To: Design
From: Engineering manager
Subject: Battery-electric multirotor crop-spraying drone, 10 litres

A provincial plant protection service is tendering for drones that spray small and wet fields where tractors can't go. The lowest compliant price wins. The service then keeps the machines for years, so its depot must be able to replace a bent arm or leg with hand tools. We plan on 300 a year. Works cost should stay below 4,500 euros without batteries.

What it must do:
- Carry 10 litres (10 kg) of spray. Ready to fly with an empty tank, it should weigh 14.7 kg.
- Run at 44.4 V nominal, to suit the service's chargers. Draw 3.1 kW in loaded hover, and fly for 0.18 h at that power.
- Give at least 1.6 times its loaded weight in thrust, even on a nearly spent battery, for gusts and recoveries.
- Deliver at least 2 litres a minute through the service's stock tips. These are 110-degree flat fans that pass 0.6 litres a minute each at 0.3 MPa.
- Treat a strip at least 4 m wide from 2 m above the crop.
- Survive a landing at three times its loaded weight.

Transport is in a pickup bed. Folded, the drone must fit within 1.5 m by 0.9 m by 0.7 m high, with batteries and tank in place. One operator in gloves opens or folds it without tools, within five minutes.

It works in dust, drifting pesticide and wet mud at 0 to 40 °C, and is rinsed with a hose every evening. Nothing in contact with the liquid may swell or corrode. A pilot must be able to see that all power is cut before touching a propeller.

Processes and suppliers are open. Please come back with a layout, the numbers behind it, and a plain list of whatever falls short.

# The design

**Lift against price**

The load that sizes everything is 10 kg of liquid on top of a craft that should weigh 14.7 kg. Carbon tube and plate would help a little with that weight, but the price aim argues against it. At 300 a year I choose drawn 6061 tube, sawn and drilled, and laser-cut 6061 sheet. My estimate is then 16.8 kg empty, plus about 0.7 kg of leads and hoses. That misses the mass target, so I size for what I will really have: 27.5 kg full, or 270 N.

Next is the number of rotors. Six on a 650 mm radius stand 650 mm apart, so their discs can be about 600 mm across: 1.70 m² in all. Four on the same radius stand 919 mm apart and can be 762 mm: 1.82 m². Four give more disc for two fewer motors, controllers and folds. What I lose is redundancy, because a four-rotor craft comes down if one motor fails. Whether the price justifies that is for the service to say. To limit the harm, the flight controller is still to be set to keep it below 10 m and 6 m/s, to fence it in 20 m inside the edge of cleared ground, and to stop every rotor if one fails. From 10 m it would fall for 1.4 s and carry about 9 m.

Each rotor hovers at about 67 N. I expect 65 N to take 2.1 N m at 2,950 rpm, and 135 N to take 4.5 N m at 4,250 rpm. A direct-drive outrunner rated at 2.5 N m, with 5 N m peak, covers both without a reducer. Its winding gives 110 rpm per volt, so 4,250 rpm takes 38.6 V; winding, controller and packs drop another 5.3 V. At 42 V, nearly spent, the speed falls to (42 − 5.3) × 110 = 4,040 rpm and thrust to about 122 N a rotor. That is still 1.8 times the weight.

Two 12-cell packs of 8 Ah in parallel hold 2 × 8 × 44.4 = 710 Wh. Flying 0.18 h at 3.1 kW uses 558 Wh, or 79%.

Two stainless 6901 bearings with rubber seals carry each shaft. The blades are glass-filled nylon, moulded round brass bushes. At full speed I expect each to pull 2.8 kN. Over a 12 by 9 mm bush that is 26 MPa on the nylon. The 6 mm pivot screw is held by the hub below and a strap above, so it shears in two planes at 50 MPa.

**Arms that fold without slack**

I take 140 N at each motor for the structure. The outer arm is a 30 × 1 tube. Where it leaves its hinge sleeve, 281 mm from the motor's axis, it sees 39 N m and 62 MPa. The root tube sees 63 N m at its outer clamp, so it gets a 1.5 mm wall, which gives 69 MPa. Two clamps 39 mm apart hold it between plates 50 mm apart. The dowel that locates it goes through the inner clamp, where the tube hardly bends.

Arms that unplug would be simpler, but the power leads would have to part each time. I hinge them level, 130 degrees, so that each lies along one side of the body. A plain locking pin with 0.05 mm of play in each half would let the motor wander by 0.1 × 332 / 48 = 0.7 mm, and that would wear. Instead, a screw with a 60-degree cone enters an offset seat and wedges the hinge faces together. By hand, 3 N m on its 60 mm bar draws with about 1.95 kN, and after friction I count on the cone for about as much side push. The knuckle rocks on a ridge 29 mm from the lock and 19 mm from the pivot, so the ridge is pressed with 1.95 × 48 / 19 = 4.9 kN. On faces 35 mm high I count on that to stay shut to 75 N m, against 332 mm × 140 N = 46.5 N m. On a 40 mm bar the same hand would give 2 N m and hold only 75 × 40 / 60 = 50 N m, which is too thin a margin. A hand can still fall short, so a detent pin beside the pivot is a second catch.

Leads run inside the arms. In each fold a 13 mm conduit passes through a 22 mm way and keeps them off the edges. A loop between the plates pays out what the folded arm needs.

**A boom between the discs**

Two litres a minute through 0.6-litre tips means four tips, for 2.4 litres. Hung under the motors, they would reach only 460 mm from the centre. A boom carries the outer ones to 1,100 mm. It runs across the craft in the 157 mm gap, seen from above, between the front and rear discs. It is 16 × 1 tube, with a wire stay from the body to take its weight, and it folds aft with the same lock screw as the arms.

The tank hangs between the legs, with the packs strapped in a tray on top, so the heavy things sit near the middle. It is rotomoulded HDPE: a blow mould would cost too much for 300 a year. By its outline it holds about 11.5 litres, of which about 10.5 lie below the filler's lower lip. Its floor falls 12 degrees to the outlet. Moulded width varies, so shims of 0.5 to 4 mm take up the gap at its four hangers. A bought 5 L/min diaphragm pump, with a bypass at 0.35 MPa, feeds the tips. The seals at the cap, the outlet and the tips are FKM.

The legs are 20 × 1 tube, splayed 16 degrees. At three times the weight each takes 203 N. Even without help from the crossbar, that bends a leg with 203 × sin 16° × 414 mm = 23 N m at its socket, or 85 MPa. The tubes meet in moulded clamps. With 24 identical halves a craft, 7,200 a year, these earn a mould; so do the blades. Other fittings are milled or turned, and the two white shells are vacuum-formed ASA.

**Building it and opening it again**

The lower plate, bottom shell and clamps go together first, then the root arms, then the upper plate with the electronics. The distribution board slides in from the tail and can come out that way later. The gear follows, and the tank slides in from the nose. Outer arms, booms, top shell, propellers and batteries come last. Some tubes are bonded to their hinge fittings, so the depot changes an outer arm or half a boom as a unit at its pivot screw. A leg comes out of its clamps.

**Where it stands**

- Payload, 10 litres: about 10.5 litres up to the filler's lip by calculation. The margin is thin, so it is to be measured on the first mouldings.
- Empty mass, 14.7 kg: missed, about 17.5 kg with leads and hoses. Full, it passes 25 kg, which puts it in a heavier licensing class in many countries. Even carbon wouldn't save 2.8 kg, as the tubes and plates weigh only about 2 kg: will the service accept this, and the hover power?
- Supply, 44.4 V: met, 12 cells × 3.7 V.
- Hover power, 3.1 kW: missed by calculation. At 65 N a rotor the shafts take 4 × 2.1 × 309 = 2.6 kW, and 2.74 kW at the true 67.4 N. With about 15% lost in motors and controllers, that draws 2.74 / 0.85 = 3.2 kW.
- Flight time, 0.18 h: to be tested. At 3.2 kW it uses 576 Wh, or 81%.
- Thrust, 1.6 times: 1.8 by calculation at 42 V, but only about 1.66 in the thinner air of 40 °C. To be confirmed on a stand; if it falls short, the motor needs a faster winding.
- Flow, 2 L/min: met, 4 × 0.6 = 2.4 at 0.3 MPa, below the pump's 0.35 MPa bypass.
- Strip, 4 m: to be tested over a crop.
- Small fields: sprayed to the edge only where the ground is cleared for 20 m beyond it. Elsewhere the fence leaves a margin of up to 20 m unsprayed. Will the service accept that, and a fall if a motor fails, or pay for six rotors?
- Landing: to be tested by a drop. The legs hold by calculation, at 85 MPa, or 170 MPa all on one skid, against a yield of about 240 MPa; the moulded clamps, leg sockets and tank hangers aren't proven.
- Folded size: met, about 1.27 × 0.73 × 0.61 m.
- Folding by one person without tools: met. Five minutes, in gloves, is to be tested. Keeping the loose pieces with the craft: missed. Six lock screws and four pins come right out, and can be lost, so each must be tied to its fork by a swivelling cord too short to reach the blades. A lock screw frees its fold when drawn 23 mm and leaves the fork at 31 mm or more; a pin does so at 32 and 42 mm. The cord must go taut in between, and where to anchor it for that is still to be worked out.
- Depot repair with hand tools: met, by whole arms, half booms and single legs.
- Dust, mud, rinsing, chemicals and 0 to 40 °C: to be tested. The motors are vented, and the bearings' own seals are their only protection. Plain shields would let water in, so these are stainless 6901s with rubber seals. The seals inside the pump, hose fittings and nozzle valves still need a material that the service's sprays don't swell.
- Visible isolation: missed. Pulling both battery plugs shows it, but they lie inside the ring of propellers, so a hand passes live blades first. A main switch that is worked and seen from outside the discs must be added. There is no stop button.
- Works cost, 4,500 euros: not costed. The parts list must be priced before we tender. Aluminium instead of carbon, four rotors, cheap tooling for the shells and tank, and moulds only for repeated pieces serve it.

Two things worry me most. The arm locks depend on the operator's hand torque: full thrust needs 3 × 46.5 / 75 = 1.9 N m, which gloved hands must be shown to reach. The blades' freedom from flutter up to 5,000 rpm is an estimate that needs a spin test with damp, warm blades.

The model that follows doesn't have the cords or the main switch yet. I hold its release for them, the blades' spin test, and the service's answer on mass, hover power, motor failure and unsprayed margins.

design.py (build123d, millimetres) builds the pieces and their assembly, and ends with product, the parts list, where each made piece names the folder of its shop programs. Its other words: bodies: what moves as one, the first standing still; joins: how the copies of a body hold; joints: a tree, each at 0 in the pose drawn; stops: copies that meet at the end of a range; cables: drawn only; order: each copy with the way it comes from, and how far; show: about six seconds of the product at work; carries: the load of its use; yearly: how many are made in a year; spec: the ratings, loads, sizes and flows of such a product; drives: what moves each axis; tools: tool points with their payload; balances: it walks, flies, swims or balances. Part 1 of 4:

FILE: design.py
"""Four-rotor crop sprayer, 10 litres: x runs along the boom, y forward, z up from the skids."""

import functools
import math

from build123d import *


UP = (Align.CENTER, Align.CENTER, Align.MIN)
DOWN = (Align.CENTER, Align.CENTER, Align.MAX)
FLIP = Rot(180, 0, 0)
SLIP = 0.1  # play between machined faces
TUBE_PLAY = 0.2  # of a drawn tube in its socket, and the bond line
LEAD_IN = 0.5  # chamfer at the mouth of a socket or seat
PITCH = {3: 0.5, 4: 0.7, 5: 0.8, 6: 1.0}
CLEAR = {3: 3.4, 4: 4.5, 5: 5.5, 6: 6.6}
CLOSE = {3: 3.2, 4: 4.2}  # holes for bolts that locate
PIN_HOLE = 6.05  # reamed, for the shoulder screws and lock pins
PRESS, DOWEL_GRIP = 0.03, 0.02  # interference of a turned piece, and of a dowel

# Layout
MOTOR_R, FOLD_R, ARM_Z = 650, 318, 482
ARM_ANGLES = (225, 315, 45, 135)  # tail left, tail right, nose right, nose left
PROP_ANGLES = (7, 33, 49, 9)
SPINS = (1, -1, 1, -1)  # the red mounts turn anticlockwise
PROP_D = 762

# Centre plates
PLATE_T, PLATE_GAP, PLATE_W, PLATE_R = 2, 50, 328, 52
WAIST_L, WAIST_IN = 180, 7  # between the corners the edges are set back
WINDOW_IN, WINDOW_OUT, WINDOW_WEB, WINDOW_R, BRIDGE_W = 60, 139, 28, 8, 64
SPACER_D, SPACER_EDGE, SPACER_IN, SPACER_THREAD = 8, 147, 66, 12
POST_D, POST_X, POST_Y, POST_THREAD = 6, 92, 92, 9
LOWER_Z = ARM_Z - PLATE_GAP / 2 - PLATE_T  # underside of the lower plate
DECK_Z = ARM_Z + PLATE_GAP / 2 + PLATE_T  # top of the upper plate
EYE_SPOTS = [(SPACER_EDGE, 0), (-SPACER_EDGE, 0)]
SPACER_SPOTS = [(0, SPACER_EDGE), (SPACER_IN, -SPACER_EDGE), (-SPACER_IN, -SPACER_EDGE), *[(i * SPACER_IN, j * SPACER_IN) for i in (1, -1) for j in (1, -1)]]
DRIVER_HOLE = 7  # round the board's screws; the board slides out between the tail's spacers
POST_SPOTS = [(i * POST_X, j * POST_Y) for i in (1, -1) for j in (1, -1)]

# Arm saddles: the lower ones take the clamp bolts (1.5 N m) and a screw at each foot, the upper ones the deck's screws
CORNER, BOLT_SQUARE = 125, 39
SADDLE_W, SADDLE_T, SADDLE_GAP, SADDLE_ARCH, SADDLE_ARCH_H = 48, 9, 0.6, 26, 5
SADDLE_EAR, SADDLE_FILLET, CROWN_W, CROWN_SCREWS, CLAMP_THREAD, FOOT_THREAD = 12, 2.2, 27, 16, 9.5, 9.5
ROOT_DOWEL, DOWEL_HOLE = (4, 12), 4.1  # stands on the plate in the inner saddle, and clocks the arm where it bends least
CORNER_R = CORNER * math.sqrt(2)
BOLT_R = BOLT_SQUARE / math.sqrt(2)
SOCKET_SPOTS, COVERED_SPOT = [(0, BOLT_R), (-BOLT_R, 0), (0, -BOLT_R)], (BOLT_R, 0)  # three screws pass through the leg socket, which covers the fourth
CORNER_SIGNS = [(1, 1), (1, -1), (-1, -1), (-1, 1)]
SADDLE_RS = (CORNER_R - BOLT_SQUARE / 2, CORNER_R + BOLT_SQUARE / 2)
CROWN_SPOTS = [tuple(Vector(r, side * CROWN_SCREWS / 2).rotate(Axis.Z, angle))[:2] for angle in ARM_ANGLES for r in SADDLE_RS for side in (1, -1)]
FOOT_SPOTS = [(i * (CORNER + x), j * CORNER + y) for i, j in CORNER_SIGNS for x, y in SOCKET_SPOTS]
CORNER_SPOTS = [(i * (CORNER + BOLT_R), j * CORNER) for i, j in CORNER_SIGNS]

# Shell
SHELL_W, SHELL_R, SHELL_T, SHELL_DRAFT, SEAM = 340, 58, 1.6, 3, 2
SHELL_TOP, SHELL_CROWN, SHELL_HEEL = 554.5, 38, 4
BELLY_Z = LOWER_Z - SHELL_T
ARM_HOLE, LAMP_Z, LAMP_D, LAMP_BEZEL = 35, 514, 8, 12
STRIP_W, STRIP_T = 6, 3  # foam in the seam, squeezed by a third
LEAD_D, LEAD_APART, BRANCH_D = 6, 8, 5  # battery leads; pump and spray cables
LEAD_HOLE, BRANCH_HOLE, GROMMET_RIM, GROMMET_LIP = 25, 20, 2.5, 2  # the plugs pass these holes
LEAD_SPOTS, BRANCH_SPOTS = [(-38, -118), (25, -118)], [(-112, 0), (112, 0)]
DRAIN_D, BELLY_DRAINS, SHELL_WASHER = 3, [(0, 100), (0, -85)], (3.2, 7, 0.5)
# No screw of the frame bears on the bottom shell: leg sockets and the washers' collars pass through it to the plate
BELLY_WASHER_D, BELLY_WASHER_T, COLLAR_HOLE, COLLAR_H, SOCKET_GAP = 12, 1, 8, SHELL_T + SLIP, 0.5
BELLY_SEAT = LOWER_Z - COLLAR_H - BELLY_WASHER_T
SEAL_AT, SEAL_L, SEAL_LIP, SEAL_LIP_D, SEAL_BORE, SEAL_GRIP = 206, 15, 3.5, 38, 28.8, 0.4
MAST_H, MAST_D, MAST_FOOT, MAST_DISH, MAST_RIM, MAST_BORE = 37, 14, 28, 40, 3, 7
MAST_THREAD, MAST_STUD, MAST_RELIEF = 12, 10, 2
PUCK_D, PUCK_H = 76, 14
WASHER_T, WASHER_SET = 1, 0.8  # sealing washers under the mast and the lamp, free and squeezed
MAST_Z = SHELL_TOP + WASHER_SET

# Distribution board and avionics
BOARD_W, BOARD_L, BOARD_T, BOARD_R, BOARD_POST, BOARD_HOLE = 104, 104, 2, 6, 10, 3.2
BOARD_SPOTS = [(i * 46, j * 46) for i in (1, -1) for j in (1, -1)]
BOARD_Z = LOWER_Z + PLATE_T + BOARD_POST
INLET_XS, INLET_Y, INLET_HOLE = (-27, -9, 9, 27), -43, 4.4  # the battery leads' pads: plus and minus of each pack
ARM_SOCKET_SPOTS = [(-1, -22), (1, -22), (1, 22), (-1, 22)]  # side and y, in the order of the arms
XT60_PINS, XT30_PINS = (14, 7.2, 2.7), (9, 5, 1.9)  # from the board's edge, apart, hole
SENSE_Y = 36  # the socket for bus voltage and pack currents, on the right edge
FLIGHT_BOX, POWER_BOX, RADIO_BOX = (72, 46, 18), (54, 40, 16), (46, 40, 15)
POWER_AT, RADIO_AT, SOCKET_DEEP = (0, 62), (0, 116), 1.5

# Arms and their folds
ARM_D, ARM_WALL, ROOT_WALL, ROOT_AT = 30, 1, 1.5, 142  # full thrust bends either tube with 70 MPa at most
FOLD_RANGE, FOLD_PIVOT, FOLD_EAR_R, FOLD_ROOM, FOLD_FILLET = 130, 24, 7.5, 11.5, 3.2
FOLD_BLOCK, FOLD_H, FOLD_LUG, FOLD_PLAY = 15, 35, 15, 0.1
RIDGE_AT, RIDGE_FALL = -5, 0.4  # the knuckle rocks on this ridge of its face, so that the lock draws the pivot tight too
SHIM = (6.4, 12, 1)  # nylon washers of the arm and boom folds
SHIM_T = SHIM[2]
SLEEVE_D, FORK_SLEEVE, KNUCKLE_SLEEVE, CABLE_WAY = 33.5, 46, 36, 22
RIVET_AT, RIVET_HOLE, RIVET_GRIP, DRAIN_AT, WAY_EDGE = 35, 3.3, 3, 8, 1
RIVET_SPOT_D, RIVET_SINK = 7, ROOT_WALL - ARM_WALL
FOLD_SLOT = FOLD_LUG + 2 * SHIM_T + FOLD_PLAY
SHOULDER_NECK, SHOULDER_THREAD, NUT_AT = 2.4, 9.5, 2.5  # ISO 7379, 6 mm with M5; its nut stands clear of the neck
FOLD_SHOULDER, BOOM_SHOULDER, BLADE_SHOULDER = 30, 25, 20
HEAD_SINK_D, HEAD_SINK = 10.5, FOLD_H - FOLD_SHOULDER - NUT_AT
WHIP_L, WHIP_D = 245, 9
# A corrugated nylon conduit, taped to the leads, keeps them off the edges of each fold and pushes them back as it shuts
CONDUIT_D, CONDUIT_IN, CONDUIT_OUT, CONDUIT_UP = 13, 140, 200, 2

# Lock of each arm and boom fold: a screw's cone bears on one flank of an offset seat, wedges the fold against its stop and clamps the lug on a threaded bush
# 3 N m on the bar draws with 1.95 kN, and presses an arm's faces together with 4.9 kN: they stay shut to 75 N m
LOCK_D, LOCK_M, LOCK_CONE, LOCK_DRAW, LOCK_HOLE = 10, 6, 60, 0.4, 7
LOCK_HEAD, LOCK_L, LOCK_THREAD, LOCK_BAR, LOCK_BAR_Z = 21, 23, 14, (6, 60), 16
BUSH_D, BUSH_L, BUSH_FLANGE, BUSH_EDGE = 9, 7.5, 12, 0.3
LOCK_TAPER, LOCK_SEAT_D = math.tan(math.radians(LOCK_CONE / 2)), LOCK_D + 2 * LOCK_DRAW
# A lock pin beside each arm's pivot stands before one end or the other of a sector on the knuckle: a second catch in flight, and the catch when folded
CATCH_AT, CATCH_ANGLE, CATCH_LEAD, SECTOR_R, PIN_TIP = 10, 170, 0.5, 10.5, 7
CATCH_SPOT = Vector(0, -FOLD_PIVOT) + Vector(CATCH_AT, 0).rotate(Axis.Z, CATCH_ANGLE)

# Motor mount: its origin is where the motor's axis crosses the arm's
MOUNT_W, MOUNT_NOSE, MOUNT_SHOULDER, MOUNT_NECK, MOUNT_END = 64, 60, -36, -70, -118
MOUNT_TOP, MOUNT_BOTTOM, MOUNT_NOSE_R, MOUNT_WALL, MOUNT_ROOF = 26, -14, 16, 2, 3
SPIGOT_D, PINCH_END, PINCH_OUT, PINCH_H, PINCH_Y, PINCH_FILLET = 35, -88, 27.5, 12, 23.5, 5.5
PINCH_XS, CROSS_BOLT_X, MOUNT_WAY = (-112, -98), -106, 22
SPOT_D, SPOT_Z = 10, SPIGOT_D / 2 - 0.8  # flats for the cross bolt's head and nut
SLIT, SAW_D, SAW_Y, SAW_END = 1.5, 40, 33.5, -92
BAY_END, BAY_CORNER, BAY_R = -58, 16, 6.5
COVER_T, COVER_SPOTS = 2, [(52.5, 24.5), (52.5, -24.5), (-63.5, 15.5), (-63.5, -15.5)]
ESC_BOX, ESC_X, ESC_SCREWS = (70, 40, 16), 8, 50
TUBE_SEAT = MOUNT_NECK - 2
ROOT_L = FOLD_R - FOLD_BLOCK - ROOT_AT
OUTER_L = MOTOR_R + TUBE_SEAT - FOLD_R - FOLD_BLOCK

# Motor: heights from the mount's top
BELL_D, BELL_SKIRT, BELL_CEILING, BELL_TOP, BELL_EDGE, BELL_BOSS_D, BELL_BOSS = 108, 3.5, 28.5, 31, 2, 42, 39
BELL_VENTS, BELL_VENT_R, BELL_VENT_W, BELL_VENT_L = 6, 37, 20, 28
STATOR_D, STATOR_H, STATOR_BORE, STATOR_Z, SLOTS, COIL_OVER = 96, 16, 50, 7, 36, 3
RING_D, RING_BORE, RING_H, YOKE_T, MAGNETS = 105, 97, 17, 1.8, 42
RING_Z = STATOR_Z + (STATOR_H - RING_H) / 2
BASE_D, BASE_T, BASE_TOP, BASE_SHOULDER_D, PILOT_D, PILOT_H = 106, 2, 24, 54, 30, 2
BASE_BOLT_R, BASE_THREAD, BASE_DUCT_R, BASE_DUCT_D, BASE_VENTS, BASE_VENT_R, BASE_VENT_D = 20, 11, 18.5, 6, 8, 40, 18
BEARING_BORE, BEARING_D, BEARING_W, BEARING_RACE, BEARING_EDGE, BEARING_ABUTMENT = 12, 24, 6, 15.8, 0.3, 21  # 6901
BEARING_SEAT, JOURNAL = BEARING_D - 0.01, BEARING_BORE - 0.01  # K7, g5: the shaft slides in by hand, and no press force passes the balls
WAVE_BORE, WAVE_D, WAVE_T, WAVE_H, WAVES = 12.2, 18, 0.2, 0.8, 3  # 1.4 high when free; preloads both bearings with 25 N
SHAFT_SEAT, SHAFT_HEAD_D, SHAFT_HEAD_H, SHAFT_END = 15, 18, 2, -5
CLIP_GROOVE, CLIP_SLOT, CLIP_T = 11.5, 1.1, 1  # DIN 471 12 x 1

# Propeller
HUB_BOLT_R, HUB_T, HUB_W, BLADE_PIVOT = 15, 6.5, 26, 33
BLADE_ROOT_W, BLADE_ROOT_T, BLADE_BOSS_D, BLADE_BOSS_H, BLADE_BUSH_D, BLADE_WASHER = 32, 6.5, 17, 9, 12, (6.4, 18, 1.6)
BLADE_HEEL = BLADE_ROOT_W / 2 - 1  # a flat on the root's end takes the gate, so that its vestige swings clear of the hub's post
HUB_POST_W, HUB_POST_H, STRAP_T, STRAP_W, STRAP_WAIST = 8, 7.5, 4, 20, 10
BLADE_Z = BELL_BOSS + HUB_T + BLADE_WASHER[2] + BLADE_BOSS_H / 2
STRAP_Z = BLADE_Z + BLADE_BOSS_H / 2 + BLADE_WASHER[2]
BLADE_NECK, BLADE_EDGE, BLADE_BLUNT, BLADE_CAMBER, BLADE_DRAFT = 17, 0.8, 2.8, 0.05, 1
BLADE_L, ROOT_FINENESS, TIP_FINENESS = PROP_D / 2 - BLADE_PIVOT, 0.4, 1.8  # full sections inboard, fine trailing edges outboard
# A rotor lifts 65 N with 2.1 N m at 2950 rpm, and 135 N with 4.5 N m at 4250 rpm, where each blade pulls 2.8 kN
# The sections are as thick as can be moulded solid, and thickest at the quarter chord: damp and warm, a blade doesn't flutter below 5000 rpm
# Distance from the pivot, leading edge, trailing edge, pitch angle, thickness: 9 inch pitch outboard
BLADE_ROWS = [(16, 15.5, -15.5, 0, 6.1), (32, 16, -21, 5, 6.5), (52, 17, -30, 16, 6.5), (78, 20, -42, 19, 6.5), (108, 20, -42, 15, 6.5), (142, 19, -39, 12, 6.5), (180, 17, -35, 10, 6.2),
              (218, 15, -32, 8.5, 5.4), (256, 13, -28, 7, 4.3), (290, 11, -24, 6.5, 3.2), (316, 8, -21, 6, 2.4), (335, 5, -18, 5.5, 1.8), (BLADE_L, -1, -15, 5.5, 1.5)]

# Landing gear: stations are measured down the leg from the socket's top face
GEAR_D, GEAR_WALL, CROSSBAR_D, LEG_SPLAY, LEG_OFFSET = 20, 1, 14, 16, 11
SOCKET_T, SOCKET_EAR_R, SOCKET_D, SOCKET_PAD, SOCKET_FLOOR, SOCKET_END, SOCKET_BOLT = 6, 5, 24, 14, 14, 46, 34
HEAD_ROOM_D, HEAD_ROOM = 8, 4.5  # over the covered screw
UPPER_STATION, LOWER_STATION = 180, 332
SKID_L, CAP_D, CAP_L, CAP_END, CAP_GRIP = 532, 26, 64, 4, 1
TEE_WALL, TEE_RUN, TEE_BRANCH, TEE_EAR_T, TEE_BOLT, TEE_GAP, TEE_SEAT = 2.5, 46, 33, 3.6, 17, 0.8, 11
TEE_FILLET, TEE_BOSS_D, TEE_BOSS_H, TEE_PILOT, PILOT_DRAFT = 1, 8.4, 12, 3.5, 0.6  # for 4.2 thread-forming screws
PIP_D, PIP_H, PIP_AT = 4, 1.6, 22  # pips in the tees' seats enter holes in the tubes
SPLAY = math.radians(LEG_SPLAY)
SKID_STATION = (LOWER_Z - CAP_D / 2) / math.cos(SPLAY)
LEG_L = SKID_STATION - TEE_SEAT - SOCKET_FLOOR
RAIL_L = 2 * (CORNER - TEE_SEAT)
RAIL_X, RAIL_Z = CORNER + LEG_OFFSET + UPPER_STATION * math.sin(SPLAY), LOWER_Z - UPPER_STATION * math.cos(SPLAY)
BAR_X, BAR_Z = CORNER + LEG_OFFSET + LOWER_STATION * math.sin(SPLAY), LOWER_Z - LOWER_STATION * math.cos(SPLAY)
CROSSBAR_L = 2 * (BAR_X - TEE_SEAT)

# Pinch clamps for nozzles, sensor and tank
CLAMP_W, CLAMP_WALL, CLAMP_EAR, CLAMP_FILLET, CLAMP_FOOT_W = 14, 3, 5.5, 2.2, 12
NOZZLE_DROP, NOZZLE_NUT_H, SENSOR_DROP = 20, 3, 18
SENSOR_X, SENSOR_CLAMPS, SENSOR_SCREWS, SENSOR_BOX, BARREL_D, BARREL_L = -17, 100, 50, (68, 36, 30), 26, 18
SENSOR_PLATE, SHEET_T = (124, 36), 1.5

# Tank: a convex core, rounded all over by TANK_R
TANK_R, TANK_WALL, TANK_TOP, TANK_W, FLOOR_SLOPE, FILLER_TILT = 34, 3, 358, 324, 12, 30
TANK_TAIL, TANK_CHIN, FLOOR_L, DECK_TAIL, DECK_NOSE, FILLER_FACE = -106, 257, 186, -100, 60, 92
TANK_SHOULDER, TANK_BAND, TANK_KEEL = 110, (282, 312), (70, 209)
BOSS_D, BOSS_T, BOSS_BODY, BOSS_DEEP = 20, 3, 12, 12
HANGER_Y, HANGER_RISE = 62, 19
TANK_SHIM = (5.3, 10, 2)  # picked from 0.5 to 4 thick to suit each moulding's width; it bears on the insert's brass flange
RIB_X, RIB_W, RIB_H, RIB_ZS = 52, 4, 0.6, (250, 325)  # the level is read along this rib on the tail
NECK_THREAD, NECK_PITCH, NECK_BORE, NECK_FLANGE, NECK_FLANGE_T, NECK_H, NECK_SPIGOT = 76, 3, 64, 88, 4, 26, 70
FILLER_D, FILLER_H, FILLER_T, FILLER_FLUTES, FLUTE_D, GASKET_T, GASKET_SET = 88, 21, 4, 12, 13, 2, 1.6
VENT_D, VENT_BOSS_D, VENT_THREAD = 6, 16, 12
LEDGE_BORE, LEDGE_Z, BASKET_L, BASKET_T, BASKET_PLAY, BASKET_WINDOWS = 60, 22, 60, 1.5, 0.4, 6  # the strainer in the neck
OUTLET_AT, OUTLET_HOLE, OUTLET_FLANGE, OUTLET_T, G38, G38_PITCH = 166, 24, 34, 4, 16.66, 1.337  # G3/8 to ISO 228
METER_D, METER_H, ELBOW_DROP, ELBOW_REACH = 34, 26, 17.5, 30
G38_STUD, G38_SEAL, G38_SET = 9, (16.7, 22, 1.5), 1.2  # a flat seal at each shoulder, squeezed by a fifth
LEVEL_AT = (48, 160)
PUMP_X, PUMP_TAIL, PUMP_L, PUMP_DROP, PUMP_HEAD_D, PUMP_MOTOR_D, PUMP_PORTS, PUMP_PORT_AT = -43, -25, 123, 34, 58, 44, 92, 18
PUMP_PLATE, PUMP_PLATE_Y, PUMP_BOSSES, PUMP_SCREWS = (96, 62), 33, (76, 42), (28, 36)
TRAY, TRAY_Y, TRAY_BOSSES = (256, 186), -17, [(i * 98, y) for i in (1, -1) for y in (-88, 48)]
TRAY_Z = TANK_TOP + BOSS_T
PACK, PACK_GAP, PAD_T, BAND_W, BAND_T, BAND_YS = (77, 193, 66), 2, 2, 20, 1.2, (-62, 26)
LIP_W, LIP_H, LIP_R, LIP_PLAY, LIP_PAD_W, BUCKLE = 150, 10, 1.5, 0.5, 6, (3, 26, 12)
LIP_ROOT = PACK[1] / 2 + LIP_PLAY + PAD_T - LIP_R
SPRAY_BOX, SPRAY_AT = (36, 56, 42), (108, -46)
PLUG_BOX = (21, 10, 40)  # mated

# Boom: distances along it from the rail's axis
BOOM_D, BOOM_WALL, BOOM_RISE, BOOM_PIVOT, SPLICE_AT, BOOM_END, NOZZLE_ATS = 16, 1, 4, 28, 430, 946, (303, 917)
BOOM_FORK_W, BOOM_FORK_H, BOOM_FORK_R, TONGUE_W, TONGUE_T, TONGUE_FILLET, TONGUE_PLAY = 24, 28, 10, 21, 12, 6.5, 0.05
BOOM_LOCK, BOOM_NOSE_R, BOOM_SINK = 18, 7.5, BOOM_FORK_H - BOOM_SHOULDER - NUT_AT  # the lock screw, from the pivot
TONGUE_SEATS = [(BOOM_LOCK, -LOCK_DRAW), (-LOCK_DRAW, BOOM_LOCK)]  # out, folded
TONGUE_NECK, TONGUE_SEAT, TONGUE_END, BOOM_SLEEVE_D, TONGUE_SCREW = 27, 33, 65, 20, 47
SPLICE_D, SPLICE_L, SPLICE_LAND, SPLICE_BOLTS = 19, 56, 2, 40
NOZZLE_TEE, NOZZLE_REACH, NOZZLE_VALVE, NOZZLE_CAP_AT, NOZZLE_THREAD, NOZZLE_STUD = 9, 58, 42, 50, 18, 11
TIE_ATS, HOSE_D, FEED_D, HOSE_TEE_X = (110, 718), 8, 12, -128
EYE_H, EYE_R, EYE_WIRE = 9, 5, 3
INNER_BOOM_L = SPLICE_AT - SPLICE_LAND / 2 - BOOM_PIVOT - TONGUE_SEAT
OUTER_BOOM_L = BOOM_END - SPLICE_AT - SPLICE_LAND / 2


# ---------------------------------------------------------------- features that many pieces share


def toward(point, direction):
    """A place at the point, with its z along the direction."""
    return Location(Plane(point, z_dir=direction))


def bore(d, depth, lead_in=0.0):
    """A flat-bottomed hole down from each current location."""
    Cylinder(d / 2, depth, align=DOWN, mode=Mode.SUBTRACT)
    if lead_in:
        Cone(d / 2, d / 2 + lead_in, lead_in, align=DOWN, mode=Mode.SUBTRACT)


def tapped(m, depth):
    """A blind thread down from each current location, drilled three pitches deeper."""
    bore(m, depth)
    bore(m - PITCH[m], depth + 3 * PITCH[m])


def lock_seat(depth):
    """A lock screw's hole and conical seat, down from each current location."""
    bore(LOCK_HOLE, depth)
    Cone(LOCK_HOLE / 2, LOCK_SEAT_D / 2, (LOCK_SEAT_D - LOCK_HOLE) / 2 / LOCK_TAPER, align=DOWN, mode=Mode.SUBTRACT)


def half_section(points):
    """The outline (radius, z) of a turned piece, ready to revolve."""
    with BuildSketch(Plane.XZ) as outline:
        with BuildLine():
            Polyline(*points, close=True)
        make_face()
    return outline.sketch


def rounded_outline(corners):
    """A polygon of (x, y, corner radius)."""
    with BuildSketch() as outline:
        with BuildLine():
            Polyline(*[c[:2] for c in corners], close=True)
        make_face()
        for x, y, r in corners:
            if r:
                fillet(outline.vertices().sort_by_distance((x, y, 0))[0], r)
    face = outline.sketch.faces()[0]
    return Sketch([face if face.normal_at().Z > 0 else -face])


def sector(r, ways):
    """A slice of a circle, from the first direction through the second to the third."""
    rim = [way.normalized() * r for way in ways]
    with BuildSketch() as outline:
        with BuildLine():
            ThreePointArc(*rim)
            Polyline(rim[2], (0, 0), rim[0])
        make_face()
    return outline.sketch


def inside_corners(outline):
    """The vertices at which a sketch under way turns inward."""
    face = outline.faces()[0]
    around = [Vector(0.05, 0).rotate(Axis.Z, a) for a in range(5, 360, 15)]
    return [v for v in outline.vertices() if sum(face.is_inside(Vector(v) + step) for step in around) > 13]


def tube(d, wall, length, holes=()):
    """A tube along z from 0. Each hole is (z, diameter, direction of the wall it enters, depth)."""
    with BuildPart() as part:
        with BuildSketch():
            Circle(d / 2)
            Circle(d / 2 - wall, mode=Mode.SUBTRACT)
        extrude(amount=length)
        for z, hole, way, depth in holes:
            with Locations(toward(Vector(0, 0, z) + Vector(way) * (d / 2), way)):
                bore(hole, depth)
    return part.part


# ---------------------------------------------------------------- centre body


def plate_outline(window_angles, bolt_holes, small_holes):
    web = WINDOW_WEB
    window = rounded_outline([(WINDOW_IN, web - WINDOW_IN, WINDOW_R), (WINDOW_OUT, web - WINDOW_OUT + 12, WINDOW_R), (WINDOW_OUT, WINDOW_OUT - web - 12, WINDOW_R), (WINDOW_IN, WINDOW_IN - web, WINDOW_R)])
    with BuildSketch() as outline:
        RectangleRounded(PLATE_W, PLATE_W, PLATE_R)
        with PolarLocations(PLATE_W / 2 + PLATE_R - WAIST_IN, 4):
            SlotOverall(WAIST_L + PLATE_R, 2 * PLATE_R, rotation=90, mode=Mode.SUBTRACT)
        for angle in window_angles:
            add(window, rotation=angle, mode=Mode.SUBTRACT)
        with Locations(*bolt_holes, *SPACER_SPOTS, *EYE_SPOTS):
            Circle(CLEAR[4] / 2, mode=Mode.SUBTRACT)
        with Locations(*small_holes):
            Circle(CLEAR[3] / 2, mode=Mode.SUBTRACT)
    return outline.sketch


def make_lower_plate():
    with BuildPart() as part:
        extrude(plate_outline((0, 90, 180, 270), FOOT_SPOTS + CORNER_SPOTS, BOARD_SPOTS), amount=PLATE_T)
        Cylinder(WINDOW_IN - 20, PLATE_T, align=UP, mode=Mode.SUBTRACT)
    return part.part


def make_upper_plate():
    """A bridge across the nose's window carries the modules."""
    corners = [(BRIDGE_W / 2, WINDOW_IN), (WINDOW_OUT - WINDOW_WEB - 12, WINDOW_OUT), (BRIDGE_W / 2, WINDOW_OUT)]
    with BuildPart() as part:
        extrude(plate_outline((0, 180, 270), CROWN_SPOTS, POST_SPOTS), amount=PLATE_T)
        for side in (1, -1):
            extrude(rounded_outline([(side * x, y, WINDOW_R) for x, y in corners]), amount=PLATE_T, mode=Mode.SUBTRACT)
        with Locations(*BOARD_SPOTS):
            Cylinder(DRIVER_HOLE / 2, PLATE_T, align=UP, mode=Mode.SUBTRACT)
    return part.part


def pillar(d, length, m, depth):
    with BuildPart() as part:
        Cylinder(d / 2, length, align=UP)
        chamfer(part.edges().filter_by(GeomType.CIRCLE), 0.3)
        with Locations(Pos(0, 0, length), FLIP):
            tapped(m, depth)
    return part.part


def make_spacer():
    return pillar(SPACER_D, PLATE_GAP, 4, SPACER_THREAD)


POST_L = SHELL_TOP - SHELL_T - DECK_Z


def make_shell_post():
    return pillar(POST_D, POST_L, 3, POST_THREAD)


def saddle_outline(upper):
    """The tube's axis is the origin, and the plate lies toward -y. The upper half has low ears for its bolts, the lower one an arched foot."""
    with BuildSketch() as outline:
        with Locations((0, -SADDLE_GAP / 2)):
            Rectangle(CROWN_W if upper else SADDLE_W, (PLATE_GAP - SADDLE_GAP) / 2, align=(Align.CENTER, Align.MAX))
            Rectangle(SADDLE_W, SADDLE_EAR - SADDLE_GAP / 2, align=(Align.CENTER, Align.MAX))
        if upper:
            fillet(inside_corners(outline), SADDLE_FILLET)
        else:
            with Locations((0, -PLATE_GAP / 2)):
                RectangleRounded(SADDLE_ARCH, 2 * SADDLE_ARCH_H, SADDLE_ARCH_H - 0.5, mode=Mode.SUBTRACT)
        Circle(ARM_D / 2, mode=Mode.SUBTRACT)
    return outline.sketch


def saddle_holes(apart, y, way):
    return [toward((side * apart / 2, y, 0), (0, way, 0)) for side in (1, -1)]


def make_upper_saddle():
    with BuildPart() as part:
        extrude(saddle_outline(True), amount=SADDLE_T / 2, both=True)
        with Locations(*saddle_holes(BOLT_SQUARE, -SADDLE_EAR, -1)):
            bore(CLEAR[4], SADDLE_EAR)
        with Locations(*saddle_holes(CROWN_SCREWS, -PLATE_GAP / 2, -1)):
            bore(4, PLATE_GAP / 2)
    return part.part


DOWEL_SEAT = toward((0, SADDLE_ARCH_H - PLATE_GAP / 2, 0), (0, -1, 0))


def make_lower_saddle():
    with BuildPart() as part:
        extrude(saddle_outline(False), amount=SADDLE_T / 2, both=True)
        with Locations(*saddle_holes(BOLT_SQUARE, -SADDLE_GAP / 2, 1)):
            bore(4, CLAMP_THREAD)
            bore(4 - PITCH[4], PLATE_GAP / 2)
        with Locations(*saddle_holes(BOLT_SQUARE, -PLATE_GAP / 2, -1)):
            bore(4, FOOT_THREAD)
        with Locations(DOWEL_SEAT):
            bore(ROOT_DOWEL[0] - DOWEL_GRIP, ARM_D / 2, LEAD_IN)
    return part.part


def shell_dome(height, edge_r, inset=0.0):
    """A drafted pan, open at z = 0: the outside of a shell, or with the wall as inset, its forming tool."""
    lean = inset / math.cos(math.radians(SHELL_DRAFT))
    with BuildPart() as dome:
        with BuildSketch():
            RectangleRounded(SHELL_W - 2 * lean, SHELL_W - 2 * lean, SHELL_R - lean)
        extrude(amount=height - inset, taper=SHELL_DRAFT)
        fillet(dome.edges().group_by(Axis.Z)[-1], edge_r - inset)
    return dome.part


def shell_pan(height, edge_r):
    with BuildPart() as pan:
        add(shell_dome(height, edge_r))
        add(shell_dome(height, edge_r, SHELL_T), mode=Mode.SUBTRACT)
        with Locations(*[Rot(0, 0, a) * toward((SEAL_AT + SEAL_L, 0, -SEAM / 2), (1, 0, 0)) for a in ARM_ANGLES]):
            bore(ARM_HOLE, SEAL_L)
    return pan.part


TOP_H, BOTTOM_H = SHELL_TOP - ARM_Z - SEAM / 2, ARM_Z - SEAM / 2 - BELLY_Z
LAMP_UP = LAMP_Z - ARM_Z - SEAM / 2
LAMP_PLACE = Pos(0, LAMP_UP * math.tan(math.radians(SHELL_DRAFT)) - SHELL_W / 2, LAMP_UP) * Rot(90 - SHELL_DRAFT, 0, 0)
TOP_HOLES = [((0, 0), MAST_THREAD + 0.5), *[(spot, CLEAR[3]) for spot in POST_SPOTS]]
# The bottom shell is formed dome up and fitted upside down; the board's screw heads pass through it
BOTTOM_HOLES = [((x, -y), d) for places, d in ((SPACER_SPOTS + EYE_SPOTS, COLLAR_HOLE), (BOARD_SPOTS, DRIVER_HOLE), (LEAD_SPOTS, LEAD_HOLE), (BRANCH_SPOTS, BRANCH_HOLE), (BELLY_DRAINS, DRAIN_D)) for x, y in places]


def make_top_shell():
    with BuildPart() as part:
        add(shell_pan(TOP_H, SHELL_CROWN))
        for spot, d in TOP_HOLES:
            with Locations((*spot, TOP_H)):
                bore(d, 2 * SHELL_T)
        with Locations(LAMP_PLACE * Pos(0, 0, 1)):
            bore(LAMP_D + 0.2, 3 * SHELL_T)
    return part.part


def socket_windows():
    window = offset(socket_flange(), SOCKET_GAP)
    with BuildSketch() as windows:
        with Locations(*[Pos(i * CORNER, j * CORNER) * Rot(0, 0, 90 - 90 * i) for i, j in CORNER_SIGNS]):
            add(window)
    return windows.sketch


def make_bottom_shell():
    windows = socket_windows()
    with BuildPart() as part:
        add(shell_pan(BOTTOM_H, SHELL_HEEL))
        extrude(Pos(0, 0, BOTTOM_H) * windows, amount=2 * SHELL_T, both=True, mode=Mode.SUBTRACT)
        for spot, d in BOTTOM_HOLES:
            with Locations((*spot, BOTTOM_H)):
                bore(d, 2 * SHELL_T)
    return part.part


COLLAR_R = (COLLAR_HOLE - SOCKET_GAP) / 2
BELLY_WASHER_PROFILE = [(COLLAR_R, BELLY_WASHER_T + COLLAR_H), (COLLAR_R, BELLY_WASHER_T), (BELLY_WASHER_D / 2, BELLY_WASHER_T), (BELLY_WASHER_D / 2, 0)]


def make_belly_washer():
    """Its collar takes the screw's force to the plate; the shell only lies on its flange."""
    with BuildPart() as part:
        revolve(half_section([(CLEAR[4] / 2, BELLY_WASHER_T + COLLAR_H), *BELLY_WASHER_PROFILE, (CLEAR[4] / 2, 0)]), Axis.Z)
    return part.part


def make_seam_seal():
    """One side's strip, from arm seal to arm seal; both shells' rims sink into it."""
    with BuildPart() as part:
        with BuildSketch():
            RectangleRounded(SHELL_W, SHELL_W, SHELL_R)
            RectangleRounded(SHELL_W - 2 * STRIP_W, SHELL_W - 2 * STRIP_W, SHELL_R - STRIP_W, mode=Mode.SUBTRACT)
            with Locations((ARM_HOLE / math.sqrt(2), 0)):
                Rectangle(SHELL_W, SHELL_W, rotation=-45, align=Align.MIN, mode=Mode.INTERSECT)
        extrude(amount=STRIP_T)
    return part.part


def make_arm_seal():
    """Its 3.3 wall is squeezed to 2.5 between tube and shells."""
    inside, outside, lip = SEAL_BORE / 2, (ARM_HOLE + SEAL_GRIP) / 2, SEAL_L - SEAL_LIP
    with BuildPart() as part:
        revolve(half_section([(inside, 0), (outside, 0), (outside, lip), (SEAL_LIP_D / 2, lip), (SEAL_LIP_D / 2, SEAL_L), (inside, SEAL_L)]), Axis.Z)
        fillet(part.edges().group_by(Axis.Z)[-1].sort_by(SortBy.LENGTH)[-1], SEAL_LIP / 2)
    return part.part


MAST_PROFILE = [(MAST_THREAD / 2 - 0.8, -MAST_STUD), (MAST_THREAD / 2, 0.8 - MAST_STUD), (MAST_THREAD / 2, -MAST_RELIEF), (MAST_THREAD / 2 - 0.8, -MAST_RELIEF), (MAST_THREAD / 2 - 0.8, 0), (MAST_FOOT / 2, 0), (MAST_FOOT / 2, MAST_RIM),
                (MAST_D / 2, MAST_RIM), (MAST_D / 2, MAST_H - MAST_RIM), (MAST_DISH / 2, MAST_H - MAST_RIM), (MAST_DISH / 2, MAST_H)]


def make_antenna_mast():
    with BuildPart() as part:
        revolve(half_section([(MAST_BORE / 2, -MAST_STUD), *MAST_PROFILE, (MAST_BORE / 2, MAST_H)]), Axis.Z)
    return part.part


def make_power_board():
    with BuildPart() as part:
        with BuildSketch():
            RectangleRounded(BOARD_W, BOARD_L, BOARD_R)
            with Locations(*BOARD_SPOTS):
                Circle(BOARD_HOLE / 2, mode=Mode.SUBTRACT)
            with Locations(*[(x, INLET_Y) for x in INLET_XS]):
                Circle(INLET_HOLE / 2, mode=Mode.SUBTRACT)
            for (set_back, apart, hole), sockets in ((XT60_PINS, ARM_SOCKET_SPOTS), (XT30_PINS, [(-1, 0), (1, 0)])):
                with Locations(*[(side * (BOARD_W / 2 - set_back), y + j * apart / 2) for side, y in sockets for j in (1, -1)]):
                    Circle(hole / 2, mode=Mode.SUBTRACT)
        extrude(amount=BOARD_T)
    return part.part


# ---------------------------------------------------------------- arms

ROOT_HOLES = [(ROOT_L + FOLD_BLOCK - RIVET_AT, RIVET_HOLE, (-1, 0, 0), 3), (SADDLE_RS[0] - ROOT_AT, DOWEL_HOLE, (1, 0, 0), 3)]
OUTER_HOLES = [(RIVET_AT - FOLD_BLOCK, RIVET_HOLE, (-1, 0, 0), 3), (OUTER_L + CROSS_BOLT_X - TUBE_SEAT, CLOSE[4], (-1, 0, 0), ARM_D)]


def make_root_tube():
    return tube(ARM_D, ROOT_WALL, ROOT_L, ROOT_HOLES)


def make_arm_tube():
    return tube(ARM_D, ARM_WALL, OUTER_L, OUTER_HOLES)


def fold_outline(fork):
    """Plan of either half of a fold: the face lies on x = 0, the block toward +x, an ear on each side. The slanted heels meet when it is folded."""
    heel = FOLD_PIVOT + FOLD_BLOCK * math.tan(math.radians(90 - FOLD_RANGE / 2))
    face = [(0, FOLD_PIVOT, 0)] if fork else [(RIDGE_FALL, FOLD_PIVOT, 0), (0, RIDGE_AT, 0)]
    pins = [Vector(CATCH_AT, 0).rotate(Axis.Z, CATCH_ANGLE + turn) for turn in (-CATCH_LEAD, FOLD_RANGE / 2, FOLD_RANGE + CATCH_LEAD)]
    with BuildSketch() as outline:
        add(rounded_outline([(0, -FOLD_PIVOT, 0), (FOLD_BLOCK, -heel, 0), (FOLD_BLOCK, heel, 0), *face]))
        with Locations((0, FOLD_PIVOT), (0, -FOLD_PIVOT)):
            Circle(FOLD_EAR_R)
        fillet(inside_corners(outline), FOLD_FILLET)
        if not fork:
            with Locations((0, -FOLD_PIVOT)):
                add(sector(SECTOR_R, pins))
                with Locations(*pins[::2]):
                    Circle(FOLD_FILLET, mode=Mode.SUBTRACT)
    return outline.sketch


def fold_half(sleeve, fork):
    with BuildPart() as part:
        extrude(fold_outline(fork), amount=FOLD_H / 2, both=True)
        with BuildSketch(Plane.YZ.offset(FOLD_BLOCK)):
            Circle(SLEEVE_D / 2)
        extrude(amount=sleeve)
        with Locations(toward((FOLD_BLOCK + sleeve, 0, 0), (1, 0, 0))):
            bore(ARM_D + TUBE_PLAY, sleeve, LEAD_IN)
        with Locations(toward((0, 0, 0), (-1, 0, 0))):
            bore(CABLE_WAY, FOLD_BLOCK, WAY_EDGE)
        with Locations((RIVET_AT, 0, SLEEVE_D / 2)):
            bore(RIVET_HOLE, SLEEVE_D / 2)
    return part.part


def fold_notches(high, zs):
    """Seen on a fold's face: the room for the other half's ears, on both sides of the cable way."""
    with BuildSketch() as notches:
        with Locations(*[(side * (FOLD_PIVOT + FOLD_ROOM / 2), z) for side in (1, -1) for z in zs]):
            RectangleRounded(3 * FOLD_ROOM, high, FOLD_FILLET)
    return Plane.YZ.offset(FOLD_ROOM) * notches.sketch


def fork_notches():
    return fold_notches(FOLD_SLOT, [0])


def knuckle_notches():
    return fold_notches(FOLD_H - FOLD_LUG, [FOLD_H / 2, -FOLD_H / 2])


def make_fold_fork():
    with BuildPart() as part:
        add(fold_half(FORK_SLEEVE, fork=True))
        extrude(fork_notches(), amount=-2 * FOLD_ROOM, mode=Mode.SUBTRACT)
        with Locations((0, 0, FOLD_H / 2)):
            with Locations((0, FOLD_PIVOT), -CATCH_SPOT):
                bore(PIN_HOLE, FOLD_H, LEAD_IN)
            with Locations((0, FOLD_PIVOT)):
                bore(HEAD_SINK_D, HEAD_SINK)
            with Locations((0, -FOLD_PIVOT)):
                bore(LOCK_D, FOLD_H / 2, LEAD_IN)
                bore(BUSH_D, FOLD_H)
        with Locations((RIVET_AT, 0, SLEEVE_D / 2)):
            bore(RIVET_SPOT_D, RIVET_SINK)
        with Locations(Pos(DRAIN_AT, 0, -FOLD_H / 2) * FLIP):
            bore(6, FOLD_H / 2)  # drain, tapped for the whip antenna
    return part.part


def make_fold_knuckle():
    with BuildPart() as part:
        add(fold_half(KNUCKLE_SLEEVE, fork=False))
        extrude(knuckle_notches(), amount=-2 * FOLD_ROOM, mode=Mode.SUBTRACT)
        with Locations((0, -FOLD_PIVOT, FOLD_LUG / 2)):
            bore(PIN_HOLE, FOLD_LUG, LEAD_IN)
        with Locations((LOCK_DRAW, FOLD_PIVOT, FOLD_LUG / 2)):
            lock_seat(FOLD_LUG)
    return part.part


LOCK_R = (LOCK_D - SLIP / 2) / 2
LOCK_PROFILE = [(LOCK_M / 2 - PITCH[LOCK_M], -LOCK_L), (LOCK_M / 2, PITCH[LOCK_M] - LOCK_L), *[(r, (r - LOCK_D / 2) / LOCK_TAPER) for r in (LOCK_M / 2, LOCK_R)], (LOCK_R, LOCK_HEAD - LEAD_IN), (LOCK_R - LEAD_IN, LOCK_HEAD)]
LOCK_BAR_HOLE = toward((LOCK_R, 0, LOCK_BAR_Z), (1, 0, 0))


def make_lock_screw():
    """The lug's top lies on z = 0; the head runs in the fork's upper ear."""
    with BuildPart() as part:
        revolve(half_section([(0, -LOCK_L), *LOCK_PROFILE, (0, LOCK_HEAD)]), Axis.Z)
        with Locations(LOCK_BAR_HOLE):
            bore(LOCK_BAR[0] - DOWEL_GRIP, LOCK_D)
    return part.part


BUSH_R = (BUSH_D + PRESS) / 2
BUSH_PROFILE = [(BUSH_R - LEAD_IN, -BUSH_L), (BUSH_R, LEAD_IN - BUSH_L), (BUSH_R, -SHIM_T), (BUSH_FLANGE / 2, -SHIM_T), (BUSH_FLANGE / 2, -BUSH_EDGE), (BUSH_FLANGE / 2 - BUSH_EDGE, 0)]


def make_lock_bush():
    """The lock screw's nut, in the fork's lower ear. The lug is clamped on its flange, so the screw doesn't bend the ears."""
    with BuildPart() as part:
        revolve(half_section([(LOCK_M / 2, -BUSH_L), *BUSH_PROFILE, (LOCK_M / 2, 0)]), Axis.Z)
    return part.part


def mount_plan():
    side, neck, lug, end = MOUNT_W / 2, SPIGOT_D / 2 + 1, PINCH_OUT + 1, MOUNT_END - 1
    return rounded_outline([(MOUNT_NOSE, side, MOUNT_NOSE_R), (MOUNT_SHOULDER, side, 30), (MOUNT_NECK, neck, 10), (PINCH_END, neck, BAY_R), (PINCH_END, lug, 0), (end, lug, 0), (end, -neck, 0),
                            (MOUNT_NECK, -neck, 10), (MOUNT_SHOULDER, -side, 30), (MOUNT_NOSE, -side, MOUNT_NOSE_R)])


def spigot_outline():
    """Seen along the arm: the clamp's ring and its pinch lug."""
    with BuildSketch() as outline:
        Circle(SPIGOT_D / 2)
        Rectangle(PINCH_OUT, PINCH_H, align=(Align.MIN, Align.CENTER))
        fillet(inside_corners(outline), PINCH_FILLET)
    return outline.sketch


def bay_outline():
    """The controller's bay; its cut corners leave metal for the cover's screws."""
    side, nose = MOUNT_W / 2 - MOUNT_WALL, MOUNT_NOSE - MOUNT_WALL
    half = [(nose, side - BAY_CORNER), (nose - BAY_CORNER, side), (MOUNT_SHOULDER, side), (BAY_END, side - 9)]
    return rounded_outline([(x, y, BAY_R) for x, y in half] + [(x, -y, BAY_R) for x, y in half[::-1]])


def make_motor_mount():
    with BuildPart() as part:
        with BuildSketch(Plane.XY.offset(MOUNT_BOTTOM)):
            with Locations((MOUNT_NECK, 0)):
                Rectangle(MOUNT_NOSE - MOUNT_NECK + 1, MOUNT_W + 2, align=(Align.MIN, Align.CENTER))
        extrude(amount=MOUNT_TOP - MOUNT_BOTTOM)
        extrude(Plane.YZ.offset(MOUNT_END) * spigot_outline(), amount=MOUNT_NECK - MOUNT_END)
        extrude(mount_plan(), amount=2 * MOUNT_TOP, both=True, mode=Mode.INTERSECT)
        extrude(Pos(0, 0, MOUNT_BOTTOM) * bay_outline(), amount=MOUNT_TOP - MOUNT_ROOF - MOUNT_BOTTOM, mode=Mode.SUBTRACT)
        with Locations(toward((MOUNT_END, 0, 0), (-1, 0, 0))):
            bore(ARM_D + TUBE_PLAY, TUBE_SEAT - MOUNT_END, LEAD_IN)
            bore(MOUNT_WAY, BAY_END - MOUNT_END + 2)
        with BuildSketch():
            with Locations((SAW_END - SAW_D / 2, SAW_Y)):
                SlotCenterToCenter(SAW_D, SAW_D)
        extrude(amount=SLIT / 2, both=True, mode=Mode.SUBTRACT)
        with Locations(*[(x, PINCH_Y, PINCH_H / 2) for x in PINCH_XS]):
            bore(CLEAR[3], PINCH_H / 2)
            bore(3, PINCH_H)
        with Locations(Pos(CROSS_BOLT_X, 0, SPIGOT_D / 2), Pos(CROSS_BOLT_X, 0, -SPIGOT_D / 2) * FLIP):
            bore(CLOSE[4], SPIGOT_D / 2)
            bore(SPOT_D, SPIGOT_D / 2 - SPOT_Z)
        with Locations((0, 0, MOUNT_TOP)):
            bore(PILOT_D + SLIP / 2, MOUNT_ROOF, LEAD_IN)
            with PolarLocations(BASE_BOLT_R, 4, 45):
                bore(CLEAR[4], MOUNT_ROOF)
            with Locations((-BASE_VENT_R, 0)):
                bore(BASE_VENT_D, MOUNT_ROOF)  # phase leads
        with Locations(*[Pos(x, y, MOUNT_BOTTOM) * FLIP for x, y in COVER_SPOTS]):
            tapped(3, 8)
    return part.part


ESC_SPOTS = [(ESC_X - ESC_SCREWS / 2, 0), (ESC_X + ESC_SCREWS / 2, 0)]


def make_mount_cover():
    """Shuts the bay from below, sheds the controller's heat, and drains what the motor lets through."""
    with BuildPart() as part:
        with BuildSketch():
            add(mount_plan())
            with Locations((MOUNT_NECK + 0.5, 0)):
                Rectangle(MOUNT_NOSE - MOUNT_NECK, MOUNT_W + 2, align=(Align.MIN, Align.CENTER), mode=Mode.INTERSECT)
            with Locations(*COVER_SPOTS, *ESC_SPOTS):
                Circle(CLEAR[3] / 2, mode=Mode.SUBTRACT)
            with Locations((-BASE_VENT_R, 0)):
                Circle(DRAIN_D / 2, mode=Mode.SUBTRACT)
        extrude(amount=COVER_T)
    return part.part


# ---------------------------------------------------------------- motors and propellers

BASE_PROFILE = [(PILOT_D / 2 - LEAD_IN, -PILOT_H), (PILOT_D / 2, LEAD_IN - PILOT_H), (PILOT_D / 2, 0), (BASE_D / 2, 0), (BASE_D / 2, BASE_T), (BASE_SHOULDER_D / 2, BASE_T), (BASE_SHOULDER_D / 2, STATOR_Z),
                (STATOR_BORE / 2 - 0.025, STATOR_Z), (STATOR_BORE / 2 - 0.025, BASE_TOP - LEAD_IN), (STATOR_BORE / 2 - 0.025 - LEAD_IN, BASE_TOP)]


def make_motor_base():
    with BuildPart() as part:
        revolve(half_section([(BEARING_ABUTMENT / 2, -PILOT_H), *BASE_PROFILE, (BEARING_ABUTMENT / 2, BASE_TOP)]), Axis.Z)
        with Locations(Pos(0, 0, BASE_TOP), Pos(0, 0, -PILOT_H) * FLIP):
            bore(BEARING_SEAT, BEARING_W, LEAD_IN)
        with Locations((0, 0, BASE_TOP)):
            with PolarLocations(BASE_VENT_R, BASE_VENTS):
                bore(BASE_VENT_D, BASE_TOP)
            with PolarLocations(BASE_DUCT_R, 4):
                bore(BASE_DUCT_D, BASE_TOP)
        with Locations(FLIP):
            with PolarLocations(BASE_BOLT_R, 4, 45):
                tapped(4, BASE_THREAD)
    return part.part


BELL_OUTSIDE = [(BELL_D / 2, BELL_SKIRT), (BELL_D / 2, BELL_TOP - BELL_EDGE), (BELL_D / 2 - BELL_EDGE, BELL_TOP), (BELL_BOSS_D / 2 + BELL_EDGE, BELL_TOP), (BELL_BOSS_D / 2, BELL_TOP + BELL_EDGE), (BELL_BOSS_D / 2, BELL_BOSS)]
BELL_INSIDE = [(RING_D / 2 + 0.025 + LEAD_IN, BELL_SKIRT), (RING_D / 2 + 0.025, BELL_SKIRT + LEAD_IN), (RING_D / 2 + 0.025, RING_Z + RING_H), (RING_D / 2 - 1.5, RING_Z + RING_H), (RING_D / 2 - 1.5, BELL_CEILING)]


def bell_vent():
    with BuildSketch() as vent:
        with Locations((BELL_VENT_R, 0)):
            SlotOverall(BELL_VENT_L, BELL_VENT_W, rotation=90)
    return vent.sketch


def make_bell():
    """With its magnet ring and shaft it is balanced to ISO 21940 G6.3, by epoxy putty inside the skirt and under the ceiling."""
    vent = bell_vent()
    with BuildPart() as part:
        revolve(half_section([*BELL_OUTSIDE, (0, BELL_BOSS), (0, BELL_CEILING), *BELL_INSIDE[::-1]]), Axis.Z)
        with BuildSketch(Plane.XY.offset(BELL_CEILING)):
            with PolarLocations(0, BELL_VENTS):
                add(vent)
        extrude(amount=BELL_TOP - BELL_CEILING, mode=Mode.SUBTRACT)
        with Locations((0, 0, BELL_BOSS)):
            bore(SHAFT_SEAT, BELL_BOSS - BELL_CEILING, LEAD_IN)
            with PolarLocations(HUB_BOLT_R, 4, 45):
                bore(4, BELL_BOSS - BELL_CEILING)
    return part.part


def shaft_profile(stock=0.0):
    """With stock: as it is turned, before the seats are ground."""
    journal, seat, head, top = JOURNAL / 2 + stock, (SHAFT_SEAT + PRESS) / 2 + stock, SHAFT_HEAD_D / 2, BELL_BOSS + SHAFT_HEAD_H
    shoulder = BASE_TOP + WAVE_H
    return [(journal - LEAD_IN, SHAFT_END), (journal, SHAFT_END + LEAD_IN), (journal, shoulder), (seat - 0.3, shoulder), (seat, shoulder + 1), (seat, BELL_BOSS), (head, BELL_BOSS), (head, top - LEAD_IN), (head - LEAD_IN, top)]


def make_motor_shaft():
    with BuildPart() as part:
        revolve(half_section([(0, SHAFT_END), *shaft_profile(), (0, BELL_BOSS + SHAFT_HEAD_H)]), Axis.Z)
        with BuildSketch(Plane.XY.offset(-PILOT_H)):
            Circle(BEARING_BORE)
            Circle(CLIP_GROOVE / 2, mode=Mode.SUBTRACT)
        extrude(amount=-CLIP_SLOT, mode=Mode.SUBTRACT)
    return part.part


def hub_outline():
    with BuildSketch() as outline:
        SlotCenterToCenter(2 * BLADE_PIVOT, HUB_W)
        Circle(BELL_BOSS_D / 2)
        fillet(inside_corners(outline), 6)
    return outline.sketch


def hub_post_outline():
    """Its ends stop the stowed blades."""
    with BuildSketch() as outline:
        RectangleRounded(2 * BLADE_PIVOT - BLADE_ROOT_W - 0.4, HUB_POST_W, 1)
    return outline.sketch

def make_hub():
    with BuildPart() as part:
        extrude(hub_outline(), amount=HUB_T)
        extrude(Pos(0, 0, HUB_T) * hub_post_outline(), amount=HUB_POST_H)
        with Locations((0, 0, HUB_T)):
            with PolarLocations(HUB_BOLT_R, 4, 45):
                bore(CLEAR[4], HUB_T)
            with PolarLocations(BLADE_PIVOT, 2):
                bore(PIN_HOLE, HUB_T)
        with Locations(FLIP):
            bore(SHAFT_HEAD_D + SLIP / 2, SHAFT_HEAD_H + 1, LEAD_IN)
    return part.part


def make_hub_strap(hole=PIN_HOLE):
    """Ties the two pivots together; its waist lets the key at the hub's screws."""
    with BuildPart() as part:
        with BuildSketch() as outline:
            Rectangle(2 * BLADE_PIVOT, STRAP_WAIST)
            with PolarLocations(BLADE_PIVOT, 2):
                Circle(STRAP_W / 2)
            fillet(inside_corners(outline), STRAP_WAIST)
            with PolarLocations(BLADE_PIVOT, 2):
                Circle(hole / 2, mode=Mode.SUBTRACT)
        extrude(amount=STRAP_T)
    return part.part


def blade_line(row, share):
    """The point (y, z) of the mean line at that share of the chord, from the leading edge."""
    _, lead, trail, pitch, _ = row
    y = lead + (trail - lead) * share
    bow = BLADE_CAMBER * (lead - trail) * min(pitch / 5, 1) * 4 * share * (1 - share)
    return y, (y - lead / 2) * math.tan(math.radians(pitch)) + bow


def blade_section(row, hand):
    x, thick, edge = row[0], row[4], BLADE_BLUNT if row[0] < BLADE_NECK else BLADE_EDGE
    shares = [(k / 8) ** 2 for k in range(9)]
    fineness = ROOT_FINENESS + (TIP_FINENESS - ROOT_FINENESS) * x / BLADE_L
    half = [edge / 2 + (thick - edge) / 2 * math.sin(math.pi * math.sqrt(s)) ** fineness * (0 < s < 1) for s in shares]
    skins = [[Vector(x, hand * blade_line(row, s)[0], blade_line(row, s)[1] + side * h) for s, h in zip(shares, half)] for side in (1, -1)]
    upper, lower = (Edge.make_spline(skin, parameters=list(range(9))) for skin in skins)
    return Face(Wire([upper, Edge.make_line(skins[0][-1], skins[1][-1]), lower, Edge.make_line(skins[1][0], skins[0][0])]))


def blade(hand):
    """Along +x from its pivot; hand 1 leads with +y. Blades are paired on a balancer, to 15 g mm about the shaft."""
    with BuildPart() as part:
        with BuildSketch():
            Circle(BLADE_ROOT_W / 2)
            Rectangle(BLADE_NECK, BLADE_ROOT_W, align=(Align.MIN, Align.CENTER))
            split(bisect_by=Plane.YZ.offset(-BLADE_HEEL))
        extrude(amount=BLADE_ROOT_T / 2, both=True, taper=BLADE_DRAFT)
        loft([blade_section(row, hand) for row in BLADE_ROWS])
        Cylinder(BLADE_BOSS_D / 2, BLADE_BOSS_H)
        Cylinder(BLADE_BUSH_D / 2, BLADE_BOSS_H, mode=Mode.SUBTRACT)
    return part.part


@functools.cache
def make_left_blade():
    return blade(1)


def make_right_blade():
    with BuildPart() as part:
        add(make_left_blade())
        mirror(about=Plane.XZ, mode=Mode.REPLACE)
    return part.part


def make_blade_bush():
    """Knurled and moulded into the root, where it spreads the blade's full pull to 26 MPa."""
    with BuildPart() as part:
        Cylinder(BLADE_BUSH_D / 2, BLADE_BOSS_H)
        with Locations(Pos(0, 0, BLADE_BOSS_H / 2), Pos(0, 0, -BLADE_BOSS_H / 2) * FLIP):
            bore(PIN_HOLE, BLADE_BOSS_H, BUSH_EDGE)
    return part.part


# ---------------------------------------------------------------- landing gear

LEG_IN_SOCKET = Pos(LEG_OFFSET, 0, 0) * Rot(0, -LEG_SPLAY, 0)


def socket_flange():
    with BuildSketch() as outline:
        Polygon(*SOCKET_SPOTS, align=None)
        offset(amount=SOCKET_EAR_R)
        add(socket_pad())
        fillet(inside_corners(outline), 5.5)
    return outline.sketch


def socket_pad():
    """The shadow of the slanted sleeve on the flange."""
    near, far = (LEG_OFFSET + s * math.sin(SPLAY) for s in (SOCKET_PAD - 2, SOCKET_END + 2))
    with BuildSketch() as outline:
        with Locations(((near + far) / 2, 0)):
            SlotCenterToCenter(far - near, SOCKET_D + 1)
    return outline.sketch


def make_leg_socket():
    with BuildPart() as part:
        extrude(socket_pad(), amount=-SOCKET_END)
        split(bisect_by=Plane(LEG_IN_SOCKET).offset(-SOCKET_PAD), keep=Keep.TOP)
        extrude(socket_flange(), amount=-SOCKET_T)
        with Locations(LEG_IN_SOCKET * Pos(0, 0, -SOCKET_END) * FLIP):
            Cylinder(SOCKET_D / 2, SOCKET_END - SOCKET_PAD, align=DOWN)
            bore(GEAR_D + TUBE_PLAY, SOCKET_END - SOCKET_FLOOR, LEAD_IN)
        with Locations(LEG_IN_SOCKET * toward((0, SOCKET_D / 2, -SOCKET_BOLT), (0, 1, 0))):
            bore(CLOSE[4], SOCKET_D)
        with Locations(*SOCKET_SPOTS):
            bore(CLEAR[4], SOCKET_T)
        with Locations(COVERED_SPOT):
            bore(HEAD_ROOM_D, HEAD_ROOM)
    return part.part


def pip_holes(d, zs, slant=0):
    return [(z, CLOSE[PIP_D], tuple(Vector(1, 0).rotate(Axis.Z, -slant)), d) for z in zs]


PIP_IN = PIP_AT - TEE_SEAT  # from the end of a tube in a tee's branch
LEG_HOLES = [(LEG_L + SOCKET_FLOOR - SOCKET_BOLT, CLOSE[4], (0, 1, 0), GEAR_D), *pip_holes(GEAR_D, [PIP_IN, *[LEG_L + SOCKET_FLOOR - station for station in (LOWER_STATION, UPPER_STATION)]])]
RAIL_HOLES = [(RAIL_L / 2, CLOSE[4], (0, 1, 0), GEAR_D), *pip_holes(GEAR_D, (PIP_IN, RAIL_L - PIP_IN), LEG_SPLAY - BOOM_RISE)]
SKID_HOLES = pip_holes(GEAR_D, (SKID_L / 2 - CORNER, SKID_L / 2 + CORNER))
CROSSBAR_HOLES = pip_holes(CROSSBAR_D, (PIP_IN, CROSSBAR_L - PIP_IN))


def make_leg():
    return tube(GEAR_D, GEAR_WALL, LEG_L, LEG_HOLES)


def make_rail():
    return tube(GEAR_D, GEAR_WALL, RAIL_L, RAIL_HOLES)


def make_skid():
    return tube(GEAR_D, GEAR_WALL, SKID_L, SKID_HOLES)


def make_crossbar():
    return tube(CROSSBAR_D, GEAR_WALL, CROSSBAR_L, CROSSBAR_HOLES)


def tee_section(d, ear_from, ear_to):
    """Across one tube: the clamp's back, blended into the ears beside it."""
    with BuildSketch() as outline:
        Circle(d / 2 + TEE_WALL)
        with Locations((ear_from, TEE_GAP / 2 + TEE_EAR_T)):
            Rectangle(ear_to - ear_from, TEE_BRANCH, align=(Align.MIN, Align.MAX))
        fillet([v for v in inside_corners(outline) if v.Y > 0], TEE_FILLET)
    return outline.sketch
